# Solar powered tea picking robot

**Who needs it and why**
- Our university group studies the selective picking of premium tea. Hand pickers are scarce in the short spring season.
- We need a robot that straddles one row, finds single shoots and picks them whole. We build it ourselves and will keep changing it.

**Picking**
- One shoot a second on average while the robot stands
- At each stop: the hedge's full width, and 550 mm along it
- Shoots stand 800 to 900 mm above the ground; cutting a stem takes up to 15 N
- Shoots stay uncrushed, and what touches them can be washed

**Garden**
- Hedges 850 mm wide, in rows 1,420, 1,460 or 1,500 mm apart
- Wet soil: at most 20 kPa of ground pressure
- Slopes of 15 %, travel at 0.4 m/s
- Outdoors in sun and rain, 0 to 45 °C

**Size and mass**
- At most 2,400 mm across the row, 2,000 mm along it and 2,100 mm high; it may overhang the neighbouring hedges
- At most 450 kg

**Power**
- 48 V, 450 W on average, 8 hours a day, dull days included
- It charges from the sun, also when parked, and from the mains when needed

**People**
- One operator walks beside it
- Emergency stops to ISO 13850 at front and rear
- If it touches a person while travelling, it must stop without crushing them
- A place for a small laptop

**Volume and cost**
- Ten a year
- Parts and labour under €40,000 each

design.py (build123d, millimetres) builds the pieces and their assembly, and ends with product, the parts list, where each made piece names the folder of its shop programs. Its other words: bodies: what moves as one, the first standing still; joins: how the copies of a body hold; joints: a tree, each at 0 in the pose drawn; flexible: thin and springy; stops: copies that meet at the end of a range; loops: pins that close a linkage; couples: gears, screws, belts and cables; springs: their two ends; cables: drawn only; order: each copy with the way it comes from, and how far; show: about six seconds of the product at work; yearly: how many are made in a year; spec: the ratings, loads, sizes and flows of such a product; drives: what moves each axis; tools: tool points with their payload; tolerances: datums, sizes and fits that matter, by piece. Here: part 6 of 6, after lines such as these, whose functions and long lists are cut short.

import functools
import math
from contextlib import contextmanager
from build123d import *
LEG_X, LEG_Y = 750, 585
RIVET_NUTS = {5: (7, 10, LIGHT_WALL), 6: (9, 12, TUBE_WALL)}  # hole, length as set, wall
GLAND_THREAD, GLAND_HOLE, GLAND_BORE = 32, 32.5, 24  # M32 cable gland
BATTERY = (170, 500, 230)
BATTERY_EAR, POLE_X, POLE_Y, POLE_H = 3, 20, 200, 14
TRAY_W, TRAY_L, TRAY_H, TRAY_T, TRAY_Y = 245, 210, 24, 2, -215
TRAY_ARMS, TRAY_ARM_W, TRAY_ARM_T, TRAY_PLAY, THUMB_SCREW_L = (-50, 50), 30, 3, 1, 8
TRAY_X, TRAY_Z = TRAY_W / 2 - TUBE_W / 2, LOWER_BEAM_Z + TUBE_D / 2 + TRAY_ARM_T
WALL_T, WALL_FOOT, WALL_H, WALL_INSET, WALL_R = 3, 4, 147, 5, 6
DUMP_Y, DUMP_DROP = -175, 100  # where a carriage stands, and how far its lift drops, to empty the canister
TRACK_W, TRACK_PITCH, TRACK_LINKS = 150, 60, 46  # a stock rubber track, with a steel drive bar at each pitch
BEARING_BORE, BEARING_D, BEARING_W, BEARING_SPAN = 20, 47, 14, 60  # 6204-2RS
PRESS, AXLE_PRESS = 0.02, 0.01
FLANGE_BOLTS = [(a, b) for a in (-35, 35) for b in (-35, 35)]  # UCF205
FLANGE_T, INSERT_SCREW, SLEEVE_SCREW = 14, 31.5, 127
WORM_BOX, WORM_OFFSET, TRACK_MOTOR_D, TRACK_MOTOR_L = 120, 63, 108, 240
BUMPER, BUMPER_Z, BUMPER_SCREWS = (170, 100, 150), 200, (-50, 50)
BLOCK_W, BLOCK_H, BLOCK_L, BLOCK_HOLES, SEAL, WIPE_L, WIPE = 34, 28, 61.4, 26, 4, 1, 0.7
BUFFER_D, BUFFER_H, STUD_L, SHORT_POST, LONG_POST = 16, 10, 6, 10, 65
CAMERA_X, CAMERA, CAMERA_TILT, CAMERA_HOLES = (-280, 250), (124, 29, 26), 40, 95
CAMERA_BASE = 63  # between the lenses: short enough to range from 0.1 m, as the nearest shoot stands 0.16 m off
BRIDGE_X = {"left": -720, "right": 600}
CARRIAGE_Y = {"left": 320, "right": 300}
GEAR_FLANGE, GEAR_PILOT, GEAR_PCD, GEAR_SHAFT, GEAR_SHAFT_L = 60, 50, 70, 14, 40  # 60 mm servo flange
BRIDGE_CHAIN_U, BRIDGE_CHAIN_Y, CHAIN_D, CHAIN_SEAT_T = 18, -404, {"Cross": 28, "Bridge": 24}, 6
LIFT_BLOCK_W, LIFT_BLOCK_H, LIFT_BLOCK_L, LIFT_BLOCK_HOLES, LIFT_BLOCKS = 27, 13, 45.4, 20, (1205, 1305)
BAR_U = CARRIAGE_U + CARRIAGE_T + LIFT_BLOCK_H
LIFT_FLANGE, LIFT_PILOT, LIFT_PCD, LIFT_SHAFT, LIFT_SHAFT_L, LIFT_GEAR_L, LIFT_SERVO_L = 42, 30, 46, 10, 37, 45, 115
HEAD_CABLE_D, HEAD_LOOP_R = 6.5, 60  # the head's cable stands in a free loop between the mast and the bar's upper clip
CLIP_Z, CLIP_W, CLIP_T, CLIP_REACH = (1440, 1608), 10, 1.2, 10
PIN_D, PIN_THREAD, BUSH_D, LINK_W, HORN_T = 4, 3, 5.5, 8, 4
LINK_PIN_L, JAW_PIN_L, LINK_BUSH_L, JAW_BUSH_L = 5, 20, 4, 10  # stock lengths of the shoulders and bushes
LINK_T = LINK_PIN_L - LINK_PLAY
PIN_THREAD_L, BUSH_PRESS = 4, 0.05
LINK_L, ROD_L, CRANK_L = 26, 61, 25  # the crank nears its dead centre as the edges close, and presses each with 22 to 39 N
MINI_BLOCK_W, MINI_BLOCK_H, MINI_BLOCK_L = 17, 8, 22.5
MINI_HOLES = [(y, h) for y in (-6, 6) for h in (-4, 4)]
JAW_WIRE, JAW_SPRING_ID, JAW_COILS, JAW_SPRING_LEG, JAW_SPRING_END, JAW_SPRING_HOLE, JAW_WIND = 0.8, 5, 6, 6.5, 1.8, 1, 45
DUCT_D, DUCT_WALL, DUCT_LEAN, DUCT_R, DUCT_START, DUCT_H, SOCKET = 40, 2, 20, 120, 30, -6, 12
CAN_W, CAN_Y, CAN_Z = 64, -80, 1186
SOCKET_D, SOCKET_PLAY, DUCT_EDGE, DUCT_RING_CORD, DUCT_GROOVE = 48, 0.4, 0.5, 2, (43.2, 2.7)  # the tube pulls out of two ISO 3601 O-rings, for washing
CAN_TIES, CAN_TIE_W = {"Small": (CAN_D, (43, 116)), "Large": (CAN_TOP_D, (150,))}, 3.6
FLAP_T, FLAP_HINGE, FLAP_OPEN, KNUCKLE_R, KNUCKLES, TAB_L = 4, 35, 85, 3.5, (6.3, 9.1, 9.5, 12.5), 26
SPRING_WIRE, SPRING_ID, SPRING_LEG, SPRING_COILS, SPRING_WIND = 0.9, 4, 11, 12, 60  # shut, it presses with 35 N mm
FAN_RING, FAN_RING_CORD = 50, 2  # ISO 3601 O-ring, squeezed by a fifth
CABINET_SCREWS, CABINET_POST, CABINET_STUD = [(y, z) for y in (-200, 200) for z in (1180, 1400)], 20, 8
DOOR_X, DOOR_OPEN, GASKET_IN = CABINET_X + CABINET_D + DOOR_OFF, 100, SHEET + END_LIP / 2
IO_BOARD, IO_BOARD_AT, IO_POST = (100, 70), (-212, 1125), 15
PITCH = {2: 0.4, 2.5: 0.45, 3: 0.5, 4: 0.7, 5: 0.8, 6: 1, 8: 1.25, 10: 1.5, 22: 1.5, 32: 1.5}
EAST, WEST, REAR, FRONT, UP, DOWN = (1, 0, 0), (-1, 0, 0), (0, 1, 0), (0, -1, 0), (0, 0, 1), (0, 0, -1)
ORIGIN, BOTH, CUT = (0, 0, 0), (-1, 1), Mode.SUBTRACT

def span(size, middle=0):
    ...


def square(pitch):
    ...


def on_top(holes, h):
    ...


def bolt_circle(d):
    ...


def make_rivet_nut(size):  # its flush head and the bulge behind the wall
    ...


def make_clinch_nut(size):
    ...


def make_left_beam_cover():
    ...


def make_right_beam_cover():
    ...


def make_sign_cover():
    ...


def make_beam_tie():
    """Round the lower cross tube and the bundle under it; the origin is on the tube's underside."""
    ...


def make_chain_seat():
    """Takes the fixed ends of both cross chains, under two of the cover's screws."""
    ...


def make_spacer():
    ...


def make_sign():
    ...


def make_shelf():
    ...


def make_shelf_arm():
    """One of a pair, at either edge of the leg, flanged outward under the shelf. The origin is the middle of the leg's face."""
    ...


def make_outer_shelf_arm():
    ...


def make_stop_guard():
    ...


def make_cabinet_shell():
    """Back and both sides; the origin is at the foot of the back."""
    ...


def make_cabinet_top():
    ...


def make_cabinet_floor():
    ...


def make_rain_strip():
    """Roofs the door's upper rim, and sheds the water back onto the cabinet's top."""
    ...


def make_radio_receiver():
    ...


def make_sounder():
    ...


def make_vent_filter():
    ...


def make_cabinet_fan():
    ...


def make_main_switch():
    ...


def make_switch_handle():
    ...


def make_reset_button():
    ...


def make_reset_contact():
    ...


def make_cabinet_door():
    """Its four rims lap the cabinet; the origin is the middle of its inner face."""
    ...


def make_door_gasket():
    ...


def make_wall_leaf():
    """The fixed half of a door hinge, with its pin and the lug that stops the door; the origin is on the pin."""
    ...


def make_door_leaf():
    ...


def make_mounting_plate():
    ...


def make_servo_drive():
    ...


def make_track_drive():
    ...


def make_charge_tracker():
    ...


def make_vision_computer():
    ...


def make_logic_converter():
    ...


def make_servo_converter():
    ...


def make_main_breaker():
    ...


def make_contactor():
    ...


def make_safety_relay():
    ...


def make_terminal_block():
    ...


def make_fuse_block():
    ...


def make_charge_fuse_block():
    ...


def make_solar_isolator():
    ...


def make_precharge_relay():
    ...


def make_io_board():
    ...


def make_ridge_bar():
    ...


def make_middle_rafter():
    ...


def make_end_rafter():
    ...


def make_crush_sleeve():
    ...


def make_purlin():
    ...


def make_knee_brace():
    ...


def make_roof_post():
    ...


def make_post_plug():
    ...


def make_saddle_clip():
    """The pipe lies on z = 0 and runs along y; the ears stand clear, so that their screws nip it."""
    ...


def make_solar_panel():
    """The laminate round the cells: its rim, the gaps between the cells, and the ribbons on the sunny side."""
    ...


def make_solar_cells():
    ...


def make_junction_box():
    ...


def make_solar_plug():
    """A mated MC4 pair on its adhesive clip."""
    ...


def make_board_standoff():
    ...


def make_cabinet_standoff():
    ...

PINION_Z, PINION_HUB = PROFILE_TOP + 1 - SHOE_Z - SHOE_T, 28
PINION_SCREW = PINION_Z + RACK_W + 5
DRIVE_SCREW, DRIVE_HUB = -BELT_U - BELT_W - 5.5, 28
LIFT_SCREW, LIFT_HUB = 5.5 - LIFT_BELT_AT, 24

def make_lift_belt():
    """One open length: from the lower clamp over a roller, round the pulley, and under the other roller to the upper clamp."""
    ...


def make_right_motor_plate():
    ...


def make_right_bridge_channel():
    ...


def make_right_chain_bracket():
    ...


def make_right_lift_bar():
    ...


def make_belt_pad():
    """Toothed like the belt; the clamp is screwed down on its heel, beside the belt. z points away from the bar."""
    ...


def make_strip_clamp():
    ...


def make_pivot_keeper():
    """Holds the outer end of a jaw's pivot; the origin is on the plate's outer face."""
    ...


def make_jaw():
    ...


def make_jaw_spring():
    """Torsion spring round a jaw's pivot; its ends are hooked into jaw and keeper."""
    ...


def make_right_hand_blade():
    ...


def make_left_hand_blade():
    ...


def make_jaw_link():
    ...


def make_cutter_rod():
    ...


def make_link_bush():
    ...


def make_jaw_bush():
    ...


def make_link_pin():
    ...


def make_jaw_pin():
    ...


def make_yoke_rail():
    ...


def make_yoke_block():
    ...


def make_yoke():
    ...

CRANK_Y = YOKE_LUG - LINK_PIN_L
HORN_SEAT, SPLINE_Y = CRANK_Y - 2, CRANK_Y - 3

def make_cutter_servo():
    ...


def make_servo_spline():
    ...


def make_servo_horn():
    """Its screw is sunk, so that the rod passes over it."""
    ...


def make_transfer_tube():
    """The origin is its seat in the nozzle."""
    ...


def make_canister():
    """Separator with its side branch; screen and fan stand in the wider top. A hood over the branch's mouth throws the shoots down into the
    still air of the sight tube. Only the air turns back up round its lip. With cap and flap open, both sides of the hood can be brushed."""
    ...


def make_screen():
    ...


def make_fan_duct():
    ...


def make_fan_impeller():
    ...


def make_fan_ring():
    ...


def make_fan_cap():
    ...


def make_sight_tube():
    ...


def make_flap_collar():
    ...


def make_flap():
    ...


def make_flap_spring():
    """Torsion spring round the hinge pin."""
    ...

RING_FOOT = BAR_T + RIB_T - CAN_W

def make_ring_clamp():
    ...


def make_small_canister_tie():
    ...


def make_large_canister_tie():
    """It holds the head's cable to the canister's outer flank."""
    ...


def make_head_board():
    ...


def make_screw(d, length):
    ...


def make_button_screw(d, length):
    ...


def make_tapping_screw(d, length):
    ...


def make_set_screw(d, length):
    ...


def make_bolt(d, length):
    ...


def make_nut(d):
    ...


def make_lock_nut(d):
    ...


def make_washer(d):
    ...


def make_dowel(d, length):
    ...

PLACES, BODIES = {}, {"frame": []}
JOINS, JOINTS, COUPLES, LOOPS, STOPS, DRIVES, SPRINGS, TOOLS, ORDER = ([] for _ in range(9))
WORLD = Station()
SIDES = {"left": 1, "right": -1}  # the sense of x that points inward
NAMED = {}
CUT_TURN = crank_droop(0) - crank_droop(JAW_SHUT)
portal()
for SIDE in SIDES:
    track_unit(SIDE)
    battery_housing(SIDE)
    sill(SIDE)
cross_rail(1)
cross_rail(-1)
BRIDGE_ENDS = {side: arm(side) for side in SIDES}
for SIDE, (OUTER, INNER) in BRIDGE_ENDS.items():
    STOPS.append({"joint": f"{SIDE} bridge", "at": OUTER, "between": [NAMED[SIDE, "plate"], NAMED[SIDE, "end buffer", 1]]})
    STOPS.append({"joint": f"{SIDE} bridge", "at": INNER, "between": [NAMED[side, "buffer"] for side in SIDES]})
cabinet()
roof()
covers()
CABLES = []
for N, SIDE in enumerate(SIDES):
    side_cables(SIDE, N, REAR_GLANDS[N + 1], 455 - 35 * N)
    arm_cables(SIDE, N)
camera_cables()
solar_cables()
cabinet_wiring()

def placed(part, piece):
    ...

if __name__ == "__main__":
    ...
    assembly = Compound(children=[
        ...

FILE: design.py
        *placed(make_yoke_rail(), "Yoke rail"),  # Yoke rail
        *placed(make_yoke_block(), "Yoke block"),  # Yoke block
        *placed(make_cutter_servo(), "Cutter servo"),  # Cutter servo
        *placed(make_servo_spline(), "Servo spline"),  # Servo spline
        *placed(make_servo_horn(), "Servo horn"),  # Servo horn
        *placed(make_yoke(), "Yoke"),  # Yoke
        *placed(make_jaw(), "Jaw"),  # Jaw
        *placed(make_jaw_bush(), "Jaw bush"),  # Jaw bush
        *placed(make_right_hand_blade(), "Right hand blade"),  # Right hand blade
        *placed(make_jaw_spring(), "Jaw spring"),  # Jaw spring
        *placed(make_pivot_keeper(), "Pivot keeper"),  # Pivot keeper
        *placed(make_jaw_pin(), "Jaw pin"),  # Jaw pin
        *placed(make_jaw_link(), "Jaw link"),  # Jaw link
        *placed(make_link_bush(), "Link bush"),  # Link bush
        *placed(make_link_pin(), "Link pin"),  # Link pin
        *placed(make_left_hand_blade(), "Left hand blade"),  # Left hand blade
        *placed(make_cutter_rod(), "Cutter rod"),  # Cutter rod
        *placed(make_transfer_tube(), "Transfer tube"),  # Transfer tube
        *placed(make_canister(), "Canister"),  # Canister
        *placed(make_small_canister_tie(), "Small canister tie"),  # Small canister tie
        *placed(make_large_canister_tie(), "Large canister tie"),  # Large canister tie
        *placed(make_ring_clamp(), "Ring clamp"),  # Ring clamp
        *placed(make_screen(), "Screen"),  # Screen
        *placed(make_fan_duct(), "Fan duct"),  # Fan duct
        *placed(make_fan_impeller(), "Fan impeller"),  # Fan impeller
        *placed(make_fan_ring(), "Fan ring"),  # Fan ring
        *placed(make_fan_cap(), "Fan cap"),  # Fan cap
        *placed(make_head_board(), "Head board"),  # Head board
        *placed(make_sight_tube(), "Sight tube"),  # Sight tube
        *placed(make_flap_collar(), "Flap collar"),  # Flap collar
        *placed(make_flap(), "Flap"),  # Flap
        *placed(make_flap_spring(), "Flap spring"),  # Flap spring
        *placed(make_belt_pad(), "Belt pad"),  # Belt pad
        *placed(make_lift_belt(), "Lift belt"),  # Lift belt
        *placed(make_strip_clamp(), "Strip clamp"),  # Strip clamp
        *placed(make_right_bridge_channel(), "Right bridge channel"),  # Right bridge channel
        *placed(make_right_motor_plate(), "Right motor plate"),  # Right motor plate
        *placed(make_right_chain_bracket(), "Right chain bracket"),  # Right chain bracket
        *placed(make_right_lift_bar(), "Right lift bar"),  # Right lift bar
        *placed(make_cabinet_shell(), "Cabinet shell"),  # Cabinet shell
        *placed(make_cabinet_floor(), "Cabinet floor"),  # Cabinet floor
        *placed(make_cabinet_top(), "Cabinet top"),  # Cabinet top
        *placed(make_rain_strip(), "Rain strip"),  # Rain strip
        *placed(make_radio_receiver(), "Radio receiver"),  # Radio receiver
        *placed(make_sounder(), "Sounder"),  # Sounder
        *placed(make_cabinet_standoff(), "Cabinet standoff"),  # Cabinet standoff
        *placed(make_vent_filter(), "Vent filter"),  # Vent filter
        *placed(make_mounting_plate(), "Mounting plate"),  # Mounting plate
        *placed(make_servo_drive(), "Servo drive"),  # Servo drive
        *placed(make_track_drive(), "Track drive"),  # Track drive
        *placed(make_fuse_block(), "Fuse block"),  # Fuse block
        *placed(make_solar_isolator(), "Solar isolator"),  # Solar isolator
        *placed(make_charge_tracker(), "Charge tracker"),  # Charge tracker
        *placed(make_charge_fuse_block(), "Charge fuse block"),  # Charge fuse block
        *placed(make_vision_computer(), "Vision computer"),  # Vision computer
        *placed(make_logic_converter(), "Logic converter"),  # Logic converter
        *placed(make_servo_converter(), "Servo converter"),  # Servo converter
        *placed(make_main_breaker(), "Main breaker"),  # Main breaker
        *placed(make_contactor(), "Contactor"),  # Contactor
        *placed(make_precharge_relay(), "Precharge relay"),  # Precharge relay
        *placed(make_safety_relay(), "Safety relay"),  # Safety relay
        *placed(make_terminal_block(), "Terminal block"),  # Terminal block
        *placed(make_board_standoff(), "Board standoff"),  # Board standoff
        *placed(make_io_board(), "IO board"),  # IO board
        *placed(make_cabinet_fan(), "Cabinet fan"),  # Cabinet fan
        *placed(make_switch_handle(), "Switch handle"),  # Switch handle
        *placed(make_main_switch(), "Main switch"),  # Main switch
        *placed(make_reset_button(), "Reset button"),  # Reset button
        *placed(make_reset_contact(), "Reset contact"),  # Reset contact
        *placed(make_cabinet_door(), "Cabinet door"),  # Cabinet door
        *placed(make_door_gasket(), "Door gasket"),  # Door gasket
        *placed(make_wall_leaf(), "Wall leaf"),  # Wall leaf
        *placed(make_door_leaf(), "Door leaf"),  # Door leaf
        *placed(make_ridge_bar(), "Ridge bar"),  # Ridge bar
        *placed(make_end_rafter(), "End rafter"),  # End rafter
        *placed(make_knee_brace(), "Knee brace"),  # Knee brace
        *placed(make_middle_rafter(), "Middle rafter"),  # Middle rafter
        *placed(make_purlin(), "Purlin"),  # Purlin
        *placed(make_crush_sleeve(), "Crush sleeve"),  # Crush sleeve
        *placed(make_roof_post(), "Roof post"),  # Roof post
        *placed(make_post_plug(), "Post plug"),  # Post plug
        *placed(make_solar_panel(), "Solar panel"),  # Solar panel
        *placed(make_solar_cells(), "Solar cells"),  # Solar cells
        *placed(make_junction_box(), "Junction box"),  # Junction box
        *placed(make_solar_plug(), "Solar plug"),  # Solar plug
        *placed(make_saddle_clip(), "Saddle clip"),  # Saddle clip
        *placed(make_beam_tie(), "Beam tie"),  # Beam tie
        *placed(make_spacer(), "Spacer"),  # Spacer
        *placed(make_left_beam_cover(), "Left beam cover"),  # Left beam cover
        *placed(make_right_beam_cover(), "Right beam cover"),  # Right beam cover
        *placed(make_stop_guard(), "Stop guard"),  # Stop guard
        *placed(make_sign_cover(), "Sign cover"),  # Sign cover
        *placed(make_sign(), "Sign"),  # Sign
        *placed(make_chain_seat(), "Chain seat"),  # Chain seat
        *placed(make_shelf_arm(), "Shelf arm"),  # Shelf arm
        *placed(make_outer_shelf_arm(), "Outer shelf arm"),  # Outer shelf arm
        *placed(make_shelf(), "Shelf"),  # Shelf
        *placed(make_bolt(8, 12), "Bolt M8x12"),  # Bolt M8x12
        *placed(make_bolt(8, 70), "Bolt M8x70"),  # Bolt M8x70
        *placed(make_button_screw(3, 5), "Button screw M3x5"),  # Button screw M3x5
        *placed(make_button_screw(3, 6), "Button screw M3x6"),  # Button screw M3x6
        *placed(make_button_screw(3, 8), "Button screw M3x8"),  # Button screw M3x8
        *placed(make_button_screw(3, 16), "Button screw M3x16"),  # Button screw M3x16
        *placed(make_button_screw(4, 8), "Button screw M4x8"),  # Button screw M4x8
        *placed(make_button_screw(4, 10), "Button screw M4x10"),  # Button screw M4x10
        *placed(make_button_screw(4, 12), "Button screw M4x12"),  # Button screw M4x12
        *placed(make_button_screw(5, 10), "Button screw M5x10"),  # Button screw M5x10
        *placed(make_button_screw(5, 12), "Button screw M5x12"),  # Button screw M5x12
        *placed(make_button_screw(5, 16), "Button screw M5x16"),  # Button screw M5x16
        *placed(make_button_screw(5, 30), "Button screw M5x30"),  # Button screw M5x30
        *placed(make_clinch_nut(4), "Clinch nut M4"),  # Clinch nut M4
        *placed(make_clinch_nut(5), "Clinch nut M5"),  # Clinch nut M5
        *placed(make_dowel(4, 12), "Dowel 4x12"),  # Dowel 4x12
        *placed(make_dowel(6, 16), "Dowel 6x16"),  # Dowel 6x16
        *placed(make_lock_nut(3), "Lock nut M3"),  # Lock nut M3
        *placed(make_lock_nut(4), "Lock nut M4"),  # Lock nut M4
        *placed(make_lock_nut(6), "Lock nut M6"),  # Lock nut M6
        *placed(make_lock_nut(8), "Lock nut M8"),  # Lock nut M8
        *placed(make_lock_nut(10), "Lock nut M10"),  # Lock nut M10
        *placed(make_nut(8), "Nut M8"),  # Nut M8
        *placed(make_rivet_nut(5), "Rivet nut M5"),  # Rivet nut M5
        *placed(make_rivet_nut(6), "Rivet nut M6"),  # Rivet nut M6
        *placed(make_screw(2, 5), "Screw M2x5"),  # Screw M2x5
        *placed(make_screw(2, 6), "Screw M2x6"),  # Screw M2x6
        *placed(make_screw(3, 8), "Screw M3x8"),  # Screw M3x8
        *placed(make_screw(3, 10), "Screw M3x10"),  # Screw M3x10
        *placed(make_screw(3, 12), "Screw M3x12"),  # Screw M3x12
        *placed(make_screw(3, 16), "Screw M3x16"),  # Screw M3x16
        *placed(make_screw(3, 25), "Screw M3x25"),  # Screw M3x25
        *placed(make_screw(3, 30), "Screw M3x30"),  # Screw M3x30
        *placed(make_screw(4, 8), "Screw M4x8"),  # Screw M4x8
        *placed(make_screw(4, 10), "Screw M4x10"),  # Screw M4x10
        *placed(make_screw(4, 12), "Screw M4x12"),  # Screw M4x12
        *placed(make_screw(4, 14), "Screw M4x14"),  # Screw M4x14
        *placed(make_screw(4, 16), "Screw M4x16"),  # Screw M4x16
        *placed(make_screw(4, 20), "Screw M4x20"),  # Screw M4x20
        *placed(make_screw(4, 45), "Screw M4x45"),  # Screw M4x45
        *placed(make_screw(5, 12), "Screw M5x12"),  # Screw M5x12
        *placed(make_screw(5, 16), "Screw M5x16"),  # Screw M5x16
        *placed(make_screw(5, 30), "Screw M5x30"),  # Screw M5x30
        *placed(make_screw(6, 10), "Screw M6x10"),  # Screw M6x10
        *placed(make_screw(6, 12), "Screw M6x12"),  # Screw M6x12
        *placed(make_screw(6, 16), "Screw M6x16"),  # Screw M6x16
        *placed(make_screw(6, 20), "Screw M6x20"),  # Screw M6x20
        *placed(make_screw(6, 25), "Screw M6x25"),  # Screw M6x25
        *placed(make_screw(6, 35), "Screw M6x35"),  # Screw M6x35
        *placed(make_screw(6, 55), "Screw M6x55"),  # Screw M6x55
        *placed(make_screw(8, 25), "Screw M8x25"),  # Screw M8x25
        *placed(make_screw(10, 20), "Screw M10x20"),  # Screw M10x20
        *placed(make_screw(10, 25), "Screw M10x25"),  # Screw M10x25
        *placed(make_screw(10, 30), "Screw M10x30"),  # Screw M10x30
        *placed(make_screw(10, 70), "Screw M10x70"),  # Screw M10x70
        *placed(make_set_screw(4, 5), "Set screw M4x5"),  # Set screw M4x5
        *placed(make_set_screw(6, 6), "Set screw M6x6"),  # Set screw M6x6
        *placed(make_set_screw(8, 10), "Set screw M8x10"),  # Set screw M8x10
        *placed(make_tapping_screw(2.9, 9.5), "Tapping screw 2.9x9.5"),  # Tapping screw 2.9x9.5
        *placed(make_tapping_screw(2.9, 13), "Tapping screw 2.9x13"),  # Tapping screw 2.9x13
        *placed(make_tapping_screw(2.9, 16), "Tapping screw 2.9x16"),  # Tapping screw 2.9x16
        *placed(make_tapping_screw(4.2, 9.5), "Tapping screw 4.2x9.5"),  # Tapping screw 4.2x9.5
        *placed(make_tapping_screw(4.2, 16), "Tapping screw 4.2x16"),  # Tapping screw 4.2x16
        *placed(make_washer(10), "Washer M10"),  # Washer M10
    ])

# ================================================================ The product
BLUE, GREY, BLACK, ALU, STEEL = "#0a23cd paint", "#a3aeaa paint", "black paint", "aluminium", "stainless steel"
S235, DC01, A6061, A6063, A5052, S304 = "mild steel S235", "steel DC01", "aluminium 6061-T6", "aluminium 6063-T6", "aluminium 5052-H32", "stainless steel 304"


def made(material, finish, *names):
    return {name: {"folder": name.lower().replace(" ", "_"), "material": material, "finish": finish} for name in names}


def bought(what, material, finish, grams=None, threads=()):
    return {"bought": what, "material": material, "finish": finish, **({"grams": grams} if grams else {}), **({"threads": list(threads)} if threads else {})}


def thread(d, points, way, depth, male=False):
    return [{"male": male, "d": d, "pitch": PITCH[d], "from": list(p), "to": list(Vector(p) + Vector(way) * depth)} for p in points]


def standard(piece):
    """Screws that have no lock nut are set with medium thread lock, except where they touch plastic."""
    kind, _, size = piece.rpartition(" ")
    norm = {"Screw": "ISO4762", "Button screw": "ISO7380", "Tapping screw": "TAPPING", "Set screw": "ISO4026", "Bolt": "ISO4017", "Nut": "ISO4032", "Lock nut": "ISO10511",
            "Washer": "ISO7089", "Dowel": "ISO2338", "Clinch nut": "CLINCH"}.get(kind)
    return {piece: {"bought": f"{norm} {size}", "material": S304, "finish": STEEL}} if norm and size[-1].isdigit() else {}


def geared(name, what, grams, pcd, size):
    return {f"{name} gearhead": bought(what, A6061, ALU, grams[0], thread(size, [(x, y, 0) for x, y in bolt_circle(pcd)], UP, 10)),
            f"{name} servo": bought(what, A6061, BLACK, grams[1]),
            f"{name} gear shaft": bought(what, "steel C45", "steel", grams[2])}


def set_screw_thread(hub, shaft, at):
    return thread(4, [(hub / 2, 0, at)], WEST, (hub - shaft) / 2 - 2.2)


def post_threads(size, length, stud=STUD_L):
    return thread(size, [ORIGIN], DOWN, stud, True) + thread(size, [(0, 0, length)], DOWN, 8)


CROSS_GUIDE, CARRIAGE_GUIDE = "profile rail size 15, 1640 long, with sealed blocks", "profile rail size 15, 700 long, with sealed block"
LIFT_GUIDE, YOKE_GUIDE = "miniature profile rail size 12 with long blocks", "miniature profile rail size 7 with block"
TRACK_MOTOR = "worm gearmotor 125 N m, 50:1, with brushless motor 48 V 750 W 2000 rpm, encoder and 4 N m parking brake"
RACK_SET = "rack and pinion set, module 1.5, 24 teeth"
RC_SERVO, FAN = "splash-proof metal-geared servo 7.4 V 35 kg cm with potentiometer", "ducted fan 50 mm with brushless motor and built-in driver, 24 V 70 W 30000 rpm, 0.9 kPa"
SOLAR, HARD = "flexible solar panel 18 V 100 W, 1040 x 570", "bearing steel 100Cr6"
WHEEL_BEARING, DOOR_HINGE = "sealed deep groove ball bearing 6204-2RS, 20 x 47 x 14", f"screw-on enclosure hinge with {DOOR_OPEN} degree stop"


def tripping(push, angle):
    """Both bridges so far beyond where their flaps' tabs meet the trip walls, and the flaps as the walls then turn them."""
    meet = TRAY_X + TRAY_W / 2 + WALL_T + 1 - BAR_U - CAN_W - FLAP_HINGE - LEG_X
    return {name: value for side, sx in SIDES.items() for name, value in ((f"{side} bridge", sx * (meet - push) - BRIDGE_X[side]), (f"{side} flap", angle))}


product = {
    "name": "Solar tea-shoot picking robot: tracked outdoor portal with two Cartesian arms",
    "yearly": 10,
    "pieces": {
        **made(S235, BLUE, "Leg", "Shelf leg", "Upper side beam", "Lower side beam", "Bottom side beam", "Head plate", "Inner gusset strip", "Outer gusset strip",
               "Inner gusset plate", "Outer gusset plate", "Tray arm", "Foot plate", "Bearer", "Upper cross tube", "Lower cross tube", "Track web", "Tension lug"),
        **made("structural steel S355", BLUE, "Left track plate", "Right track plate"),
        **made(DC01, BLUE, "Left beam cover", "Right beam cover", "Sign cover", "Battery box", "Battery box wall", "Battery box cover"),
        **made(DC01, GREY, "Cabinet shell", "Cabinet top", "Cabinet floor", "Cabinet door", "Rain strip"),
        **made(S235, GREY, "Cabinet hanger"),
        **made(S235, BLACK, "Shelf arm", "Outer shelf arm", "Sprocket", "Sprocket hub"),
        **made(A6063, BLACK, "Ridge bar", "Middle rafter", "End rafter", "Purlin", "Knee brace"),
        **made("steel C45", "zinc steel", "Sprocket shaft"),
        **made(S304, STEEL, "Axle", "Axle sleeve", "Nut strip", "Nut bar", "Roof post", "Belt tensioner", "Cutter plate", "Pivot keeper", "Screen"),
        **made(A6061, ALU, "Spacer", "Idler wheel", "Road wheel", "Carrier roller", "Sill", "End stop", "Rear bridge plate", "Left motor plate", "Right motor plate", "Bridge gusset",
               "Bridge end cap", "Tension end cap", "Carriage stop", "Slider", "Carriage plate", "Left lift bar", "Right lift bar", "Stop block", "Jaw", "Jaw link", "Cutter rod", "Yoke", "Servo post", "Canister bracket"),
        **made(A6063, ALU, "Sill bracket", "Cross profile", "Rack ledge", "Left bridge channel", "Right bridge channel"),
        **made(A5052, ALU, "Tray", "Mounting plate", "Camera bracket", "Bridge cover", "Left chain bracket", "Right chain bracket", "Chain mast", "Chain seat", "Strip clamp", "Track guard"),
        **made(A5052, "white paint", "Sign"),
        **made("plywood", "#b5604c paint", "Shelf"),
        **made("acrylic", "clear", "Trip wall", "Tray wall", "Sight tube", "Transfer tube"),
        **made("stainless steel 420", "blackened steel", "Right hand blade", "Left hand blade"),
        **made("resin", "#d9dcd0 plastic", "Nozzle"),
        **made("PA12", "white plastic", "Canister", "Fan cap", "Flap collar", "Flap", "Belt anchor", "Belt pad"),
        **made("FR4", "green", "Head board", "IO board"),
        **{name: words for piece in PLACES for name, words in standard(piece).items()},
        "Bearing inner ring": bought(WHEEL_BEARING, HARD, "steel", 32),
        "Bearing outer ring": bought(WHEEL_BEARING, HARD, "steel", 74),
        "Lip seal": bought("rotary shaft seal DIN 3760 AS 25 x 47 x 7", "rubber NBR", "black rubber", 12),
        "Key": bought("parallel key DIN 6885 A 8 x 7 x 56", "steel C45", "steel"),
        "Flange bearing": bought("flange bearing unit UCF205", "cast iron", "#2f4f3f paint", 620),
        "Flange bearing insert": bought("flange bearing unit UCF205", HARD, "steel", 110, thread(6, [(17, 0, INSERT_SCREW)], WEST, 4.5)),
        "Track gearmotor": bought(TRACK_MOTOR, "aluminium A380", "dark grey paint", 12400,
                                  [t for k in BOTH for t in thread(10, on_top(FLANGE_BOLTS, k * WORM_BOX / 2), (0, 0, -k), 20)]),
        "Gearmotor hollow shaft": bought(TRACK_MOTOR, "steel C45", "steel", 800, thread(6, [(-20, 0, SLEEVE_SCREW)], EAST, 7.5)),
        "Rubber track": bought(f"rubber track belt {TRACK_W} x {TRACK_PITCH} x {TRACK_LINKS}, with steel cords and drive bars", "rubber NR", "black rubber", 9500),
        "Battery": bought("LiFePO4 battery 48 V 40 Ah with protection board, fuse and thermistor", "ABS V0", "black plastic", 19000,
                          thread(8, [(k * POLE_X, POLE_Y, BATTERY[2] + POLE_H) for k in BOTH], DOWN, POLE_H - 2)),
        "Pole fuse": bought("twin terminal fuse block 58 V for an M8 battery pole: 75 A main, 30 A charge", "PA6-GF30 V0", "#d81e1e plastic", 110),
        "Charge diode": bought("potted ideal diode module 80 V 30 A", A6063, BLACK, 80),
        "Safety bumper": bought("foam safety bumper 170 x 100 x 150 to ISO 13856-3, 100 overtravel, 2 NC, 24 V, IP65", "TPU", "black rubber", 350, thread(6, [(x, 0, 0) for x in BUMPER_SCREWS], UP, 10)),
        "Radio receiver": bought("radio remote control receiver 24 V 3 W, IP66, CANopen, 2 NC stop contacts, with hold-to-run hand transmitter", "PC V0", "grey plastic", 250),
        "Sounder": bought("panel sounder 22 mm, 24 V 0.5 W, 90 dB, IP65", "PA6", "black plastic", 25, thread(22, [ORIGIN], DOWN, 14, True)),
        "Stop button": bought("emergency stop button 22 mm, 40 mm red mushroom head", "PA6", "#d81e1e plastic", 40, thread(22, [ORIGIN], DOWN, 14, True)),
        "Contact block": bought("contact block for emergency stop, 2 NC, 24 V 6 A", "PA6-GF30 V0", "black plastic", 45, thread(22, [ORIGIN], DOWN, 15)),
        "Stop guard": bought("yellow guard for 22 mm emergency stop", "PA6", "#f2d21c plastic", 30),
        "Charge socket": bought("panel socket for the mains charger, 58 V 20 A, with cap", "PA6-GF30 V0", "black plastic", 30, thread(22, [ORIGIN], DOWN, 14, True)),
        "Socket nut": bought("lock nut M22 x 1.5", "PA6", "black plastic", 4, thread(22, [ORIGIN], DOWN, 6)),
        "Cable gland": bought("cable gland M32 x 1.5", "PA6", "black plastic", 25, thread(GLAND_THREAD, [ORIGIN], DOWN, 10, True)),
        "Gland nut": bought("gland nut M32 x 1.5", "PA6", "black plastic", 4, thread(GLAND_THREAD, [ORIGIN], DOWN, 6)),
        "Thumb screw": bought("knurled thumb screw DIN 464 M5 x 8", S304, STEEL, threads=thread(5, [ORIGIN], DOWN, THUMB_SCREW_L, True)),
        **{f"Rivet nut M{size}": bought(f"blind rivet nut M{size}, knurled, flush head", S304, STEEL, threads=thread(size, [(0, 0, -wall)], DOWN, length - wall))
           for size, (_, length, wall) in RIVET_NUTS.items()},
        "Beam sleeve": bought("spacer sleeve 14 x 10.5 x 50", S235, "zinc steel"),
        "Crush sleeve": bought("spacer sleeve 9 x 6.4 x 25", S304, STEEL),
        "Post plug": bought("ribbed plug for round tube 22 x 2", "TPE", "grey plastic"),
        "Fan ring": {"bought": f"ORING {FAN_RING}x{FAN_RING_CORD}"},
        "Duct ring": {"bought": f"ORING {DUCT_D}x{DUCT_RING_CORD}"},
        "Beam tie": bought("cable tie 4.8 x 300, UV resistant", "PA6", "black plastic", 2),
        **{f"{size} canister tie": bought("cable tie 3.6 x 250, UV resistant", "PA6", "black plastic", 1) for size in CAN_TIES},
        "Cable clip": bought(f"cable P-clip for {HEAD_CABLE_D} mm, {CLIP_W} wide, UV resistant", "PA6", "black plastic", 1),
        **{f"{name} chain end": bought(f"end bracket with strain relief for energy chain {d} wide", "PA6-GF30", "black plastic") for name, d in CHAIN_D.items()},
        "Cross rail": bought(CROSS_GUIDE, HARD, "steel", 2380),
        "Bridge block": bought(CROSS_GUIDE, HARD, "blackened steel", 170, thread(4, on_top(square(BLOCK_HOLES), BLOCK_H), DOWN, 5)),
        "Block seal": bought(CROSS_GUIDE, "rubber NBR", "#b01c1c plastic", 9),
        "Carriage rail": bought(CARRIAGE_GUIDE, HARD, "steel", 1015),
        "Carriage block": bought(CARRIAGE_GUIDE, HARD, "blackened steel", 180, thread(4, on_top(square(BLOCK_HOLES), BLOCK_H), DOWN, 5)),
        "Lift rail": bought(LIFT_GUIDE, "stainless steel 420", "steel", 290),
        "Lift block": bought(LIFT_GUIDE, "stainless steel 420", "steel", 54, thread(3, on_top(square(LIFT_BLOCK_HOLES), LIFT_BLOCK_H), DOWN, 3.5)),
        "Yoke rail": bought(YOKE_GUIDE, "stainless steel 420", "steel", 9),
        "Yoke block": bought(YOKE_GUIDE, "stainless steel 420", "steel", 10, thread(2, [(h, y, MINI_BLOCK_H) for y, h in MINI_HOLES], DOWN, 2.5)),
        "Rack": bought(RACK_SET, "steel C45", "zinc steel", 2800),
        "Pinion": bought(RACK_SET, "steel C45", "blackened steel", 140, set_screw_thread(PINION_HUB, GEAR_SHAFT, PINION_SCREW)),
        **geared("Bridge", "servo motor 48 V 400 W 3000 rpm with absolute encoder and 5:1 planetary gearbox", (900, 1300, 80), GEAR_PCD, 5),
        **geared("Carriage", "servo motor 48 V 200 W 3000 rpm with absolute encoder and 3:1 planetary gearbox", (620, 850, 80), GEAR_PCD, 5),
        **geared("Lift", "geared servo motor 1.2 N m, 4:1 planetary, 48 V 100 W 3000 rpm, with absolute encoder and 0.35 N m power-off brake", (270, 650, 40), LIFT_PCD, 3),
        "Carriage pulley": bought("timing pulley HTD 5M, 28 teeth, bore 14", A6061, ALU, threads=set_screw_thread(DRIVE_HUB, GEAR_SHAFT, DRIVE_SCREW)),
        "Lift pulley": bought("timing pulley GT 3M, 32 teeth, bore 10", A6061, ALU, threads=set_screw_thread(LIFT_HUB, LIFT_SHAFT, LIFT_SCREW)),
        "Return pulley": bought("idler pulley HTD 5M, 28 teeth, on ball bearings and M8 stud", A6061, ALU),
        "Return stud": bought("idler pulley HTD 5M, 28 teeth, on ball bearings and M8 stud", S304, STEEL, threads=thread(8, [(0, 0, -4)], UP, 16, True)),
        "Belt roller": bought("belt roller 22 x 17 on ball bearings and M6 stud", S304, STEEL),
        "Roller stud": bought("belt roller 22 x 17 on ball bearings and M6 stud", S304, STEEL, threads=thread(6, [ORIGIN], DOWN, 7, True)),
        "Carriage belt": bought("toothed belt HTD 5M, 15 wide, 1870 long", "TPU", "black rubber", 110),
        "Lift belt": bought("open toothed belt GT 3M with glass cords, 15 wide, cut to 540", "rubber CR", "black rubber", 23),
        "Buffer": bought("polyurethane buffer 16 x 10 with M4 stud", "TPU", "#e6e0c4 plastic", 4, thread(4, [ORIGIN], DOWN, STUD_L, True)),
        "Bridge buffer": bought("polyurethane buffer 20 x 15 with M4 stud", "TPU", "#e6e0c4 plastic", 8, thread(4, [ORIGIN], DOWN, STUD_L, True)),
        "Short standoff": bought("hexagon standoff M4 x 10", S304, STEEL, threads=post_threads(4, SHORT_POST)),
        "Long standoff": bought("hexagon standoff M4 x 65", S304, STEEL, threads=post_threads(4, LONG_POST)),
        "Board standoff": bought("hexagon standoff M3 x 15", S304, STEEL, threads=post_threads(3, IO_POST)),
        "Cabinet standoff": bought("hexagon standoff M6 x 20", S304, STEEL, threads=post_threads(6, CABINET_POST, CABINET_STUD)),
        "Stereo camera": bought(f"close-range stereo camera, {CAMERA_BASE} mm base, depth from 0.1 m, USB 3, 5 V 3.5 W", A6061, "dark grey paint", 120, thread(4, [(x, 0, 0) for x in span(CAMERA_HOLES)], UP, 6)),
        "Cutter servo": bought(RC_SERVO, A6061, BLACK, 58),
        "Servo spline": bought(RC_SERVO, S304, STEEL, 3, thread(3, [(0, SPLINE_Y, 0)], FRONT, 6)),
        "Servo horn": bought("servo horn for a 25-tooth spline, 25 mm arm", A6061, ALU, threads=thread(PIN_THREAD, [(CRANK_L, CRANK_Y, 0)], FRONT, LINK_T)),
        **{f"{name} pin": bought(f"hardened shoulder screw {PIN_D} x {length}, M3, thread lock", "stainless steel 420", STEEL, threads=thread(PIN_THREAD, [ORIGIN], DOWN, PIN_THREAD_L, True))
           for name, length in (("Link", LINK_PIN_L), ("Jaw", JAW_PIN_L))},
        "Jaw spring": {**bought(f"torsion spring, wire {JAW_WIRE}, {JAW_COILS} coils, wound {JAW_WIND} degrees beyond its seat", "stainless spring steel 301", STEEL), "flexible": True},
        "Link bush": bought(f"plain bearing bush {PIN_D} x {BUSH_D} x {LINK_BUSH_L}", "acetal (POM)", "dark grey plastic"),
        "Jaw bush": bought(f"plain bearing bush {PIN_D} x {BUSH_D} x {JAW_BUSH_L}", "acetal (POM)", "dark grey plastic"),
        "Fan duct": bought(FAN, "PA6-GF30", "black plastic", 70),
        "Fan impeller": bought(FAN, "PA6-GF30", "black plastic", 15),
        "Flap spring": {**bought(f"torsion spring, wire {SPRING_WIRE}, {SPRING_COILS} coils, wound {SPRING_WIND} degrees beyond its seat", "stainless spring steel 301", STEEL), "flexible": True},
        "Ring clamp": bought("rubber-lined pipe clamp 54 mm with M4 boss", S304, "black rubber", 28, thread(4, [(RING_FOOT, 0, 0)], EAST, 8)),
        "Saddle clip": bought("pipe saddle clip 22 mm", S304, STEEL),
        "Solar panel": bought(SOLAR, "PET", "white plastic", 700),
        "Solar cells": bought(SOLAR, "PET", "#7c83a6 paint", 1300),
        "Junction box": bought("solar junction box with bypass diodes, 15 A", "PC V0", "black plastic", 40),
        "Solar plug": bought("MC4 solar connector pair 30 A on adhesive clip", "PC V0", "black plastic", 25),
        "Servo drive": bought("servo drive 48 V 10 A, 30 A peak, CANopen, with quick stop input and brake output", A6063, "dark grey paint", 420),
        "Track drive": bought("brushless motor drive 48 V 25 A, 50 A peak, CANopen, with quick stop input and brake output", A6063, BLACK, 700),
        "Charge tracker": bought("step-up solar charge tracker, 36 V in, 48 V 5 A out", A6063, "#2b62b0 paint", 350),
        "Vision computer": bought("fanless vision and motion computer 24 V 45 W with CAN, USB 3 and a switched output", A6063, BLACK, 1200),
        "Logic converter": bought("DC converter 48 V to 24 V 15 A", A6063, ALU, 450),
        "Servo converter": bought("DC converter 48 V to 7.4 V 10 A", A6063, ALU, 250),
        "Main breaker": bought("two-pole DC circuit breaker switch 48 V 80 A", "PA6-GF30 V0", "white plastic", 280),
        "Main switch": bought("battery isolator switch 48 V 100 A for a 22 mm hole", "PA6-GF30 V0", "black plastic", 160, thread(22, [ORIGIN], DOWN, 15)),
        "Switch handle": bought("lockable handle for the isolator switch", "PA6", "#d81e1e plastic", 30, thread(22, [ORIGIN], DOWN, 14, True)),
        "Cabinet fan": bought("axial fan 92 x 25, 24 V 3 W", "PBT-GF30 V0", "black plastic", 100),
        "Contactor": bought("single-pole DC contactor 48 V 100 A with mirror contact, 24 V coil with suppressor", "PA6-GF30 V0", "dark grey plastic", 420),
        "Precharge relay": bought("precharge timer relay 24 V, 0.5 s, with 4.7 ohm 50 W resistor and 10 A fuse", "PA6-GF30 V0", "grey plastic", 130),
        "Safety relay": bought("two-channel safety relay 24 V with monitored reset, instant and 0.3 s delayed outputs", "PA6-GF30 V0", "#f2d21c plastic", 180),

        "Reset button": bought("flush push button 22 mm, blue", "PA6", "#2b62b0 plastic", 20, thread(22, [ORIGIN], DOWN, 14, True)),
        "Reset contact": bought("contact block for push button, 1 NO, 24 V 6 A", "PA6-GF30 V0", "black plastic", 30, thread(22, [ORIGIN], DOWN, 15)),
        "Fuse block": bought("blade fuse block 58 V 100 A with return bar: 2 x 40 A, 2 x 15 A, 5 x 7.5 A", "PA6-GF30 V0", "black plastic", 200),
        "Charge fuse block": bought("fuse holder 58 V with return bar: 3 x 7.5 A in, 20 A out", "PA6-GF30 V0", "white plastic", 120),
        "Solar isolator": bought("six-pole photovoltaic disconnector 100 V 16 A", "PA6-GF30 V0", "white plastic", 240),
        "Vent filter": bought("louvred filter guard with mat for a 92 mm fan, IP54", "ABS V0", "grey plastic", 35),
        "Door gasket": bought("self-adhesive closed-cell EPDM foam gasket 12 x 4", "foam", "black rubber", 15),
        "Wall leaf": bought(DOOR_HINGE, S304, STEEL),
        "Door leaf": bought(DOOR_HINGE, S304, STEEL),
        "Terminal block": bought("fused distribution terminal block 48 V 100 A, with separate fused ways: 10 A, 7.5 A, 2 x 3 A, 1 A", "PA6-GF30 V0", "grey plastic", 260),
    },
    "bodies": BODIES,
    "joins": JOINS,
    "joints": JOINTS,
    "loops": LOOPS,
    "couples": COUPLES,
    "stops": STOPS,
    "springs": SPRINGS,
    "drives": DRIVES,
    "tools": TOOLS,
    "tolerances": {
        "Axle": {"features": [{"at": [(BEARING_BORE + AXLE_PRESS) / 2, 0, k * (BEARING_SPAN - BEARING_W) / 2], "size": "js6"} for k in BOTH]},
        **{name: {"features": [{"at": [(BEARING_D - PRESS) / 2, 0, k * (BEARING_SPAN - BEARING_W) / 2], "size": "JS6"} for k in BOTH]} for name in ("Idler wheel", "Road wheel", "Carrier roller")},
        # The dowel holes are reamed with each plate screwed to its bar or channel
        "together": [["Left lift bar", "Cutter plate"], ["Right lift bar", "Cutter plate"],
                     *([f"{side} bridge channel", plate] for side in ("Left", "Right") for plate in (f"{side} motor plate", "Rear bridge plate"))],
    },
    # Solar, 36 V 3 x 6 A: each string goes through the solar isolator to its tracker. The trackers charge with 12 A at most, through their fuses, on the
    # batteries' side of the main breaker: a parked robot charges, and the main switch leaves all else dead.
    # 48 V: two LiFePO4 packs, 80 Ah, 100 A peak, each through a 75 A fuse on its plus pole, then the main breaker and the main switch to the fused terminal block.
    # Mains charger, 58 V 20 A: from each socket through a diode, which keeps the pins dead, and a 30 A fuse on the same pole, in 4 mm2.
    # 48 V switched: two contactors in series in plus feed the fuse block, and minus goes straight there. When the first has closed, the precharge relay
    # fills the drives (8 mF) through its resistor across the second, with 12 A at most, and closes that 0.5 s later on 2 V.
    # The block has a fuse for each track drive (40 A), bridge drive (15 A), carriage and lift drive, and for the 7.4 V converter (7.5 A).
    # The track drives' feeds and the solar charge line are single cores of 10 mm2.
    # 24 V, 15 A: the logic converter takes its 48 V from a 10 A fuse in the terminal block, and feeds four more there: the computer's (3 A), the cabinet
    # fan's (1 A), the safety relay's with coils and radio (3 A), and that of the suction fans (7.5 A), whose supply goes through the relay to the IO board.
    # 7.4 V, 10 A: the servo converter feeds the IO board, and through its fuses both cutter servos. 5 V: the computer's USB ports feed the cameras.
    # The logic converter's cables and both supplies of the IO board have cores of 1.5 mm2; neither supply's plug fits the other's socket.
    # Track motors: a power and a signal cable each (encoder, brake) from the track drives, under the rear beam.
    # Bridge, carriage and lift servos: a power and an encoder cable each from the servo drives, through the cable chains; the lifts' power cables carry their brakes.
    # Cutter servos and fans (3 A each): one six-core cable from the IO board to each head board, which switches the fan. The IO board takes its orders by USB.
    # The tracks run only while the hand transmitter's lever is held, by an operator who walks clear of them; the computer then sounds the sounder.
    # The radio receiver has one lead to the computer (CAN) and one to the safety relay (24 V, stop contacts); the transmitter is left out
    # Four stop buttons, four bumpers and the radio's stop: two normally closed channels each, in series to the safety relay.
    # It stops the fans and ramps all eight drives down at once by their quick stop
    # line; 0.3 s later it drops both contactors, and with them the drives and the cutters, and the brakes close. Only the reset button arms it again,
    # and only if the mirror contacts show both contactors open.
    "cables": CABLES,
    "order": ORDER,
    "show": [
        {"move": {"left bridge": 480, "left carriage": -250, "right bridge": -300, "right carriage": -420}, "seconds": 1.1},
        {"move": {"left lift": -190, "right lift": -160, "left fan": 1440, "right fan": 1440}, "seconds": 0.6},
        {"move": {"left cutter": CUT_TURN, "right cutter": CUT_TURN, "left fan": 2160, "right fan": 2160}, "seconds": 0.3},
        {"move": {"left lift": 0, "right lift": 0, "left cutter": 0, "right cutter": 0, "left fan": 3600, "right fan": 3600}, "seconds": 0.6},
        {"move": {**tripping(0, 0), **{f"{side} carriage": DUMP_Y - y for side, y in CARRIAGE_Y.items()}}, "seconds": 1.0},
        {"move": {"left lift": -DUMP_DROP, "right lift": -DUMP_DROP}, "seconds": 0.5},
        *[{"move": tripping(push, angle), "seconds": 0.2} for push, angle in ((6, 35), (16, 63), (6, 35), (0, 0))],
        {"move": {"left lift": 0, "right lift": 0}, "seconds": 0.4},
        {"move": {"left sprocket": 240, "right sprocket": 240, "left carriage": 0, "right carriage": 0, "left bridge": 0, "right bridge": 0}, "seconds": 1.2},
    ],
    "spec": {"grams": 340000, "volts": 48, "watts": 450, "run_hours": 8, "use": "outdoor", "celsius": [0, 45],
             "flows": [{"of": "air", "in": NAMED[side, "air in"], "out": NAMED[side, "air out"]} for side in SIDES]},
}
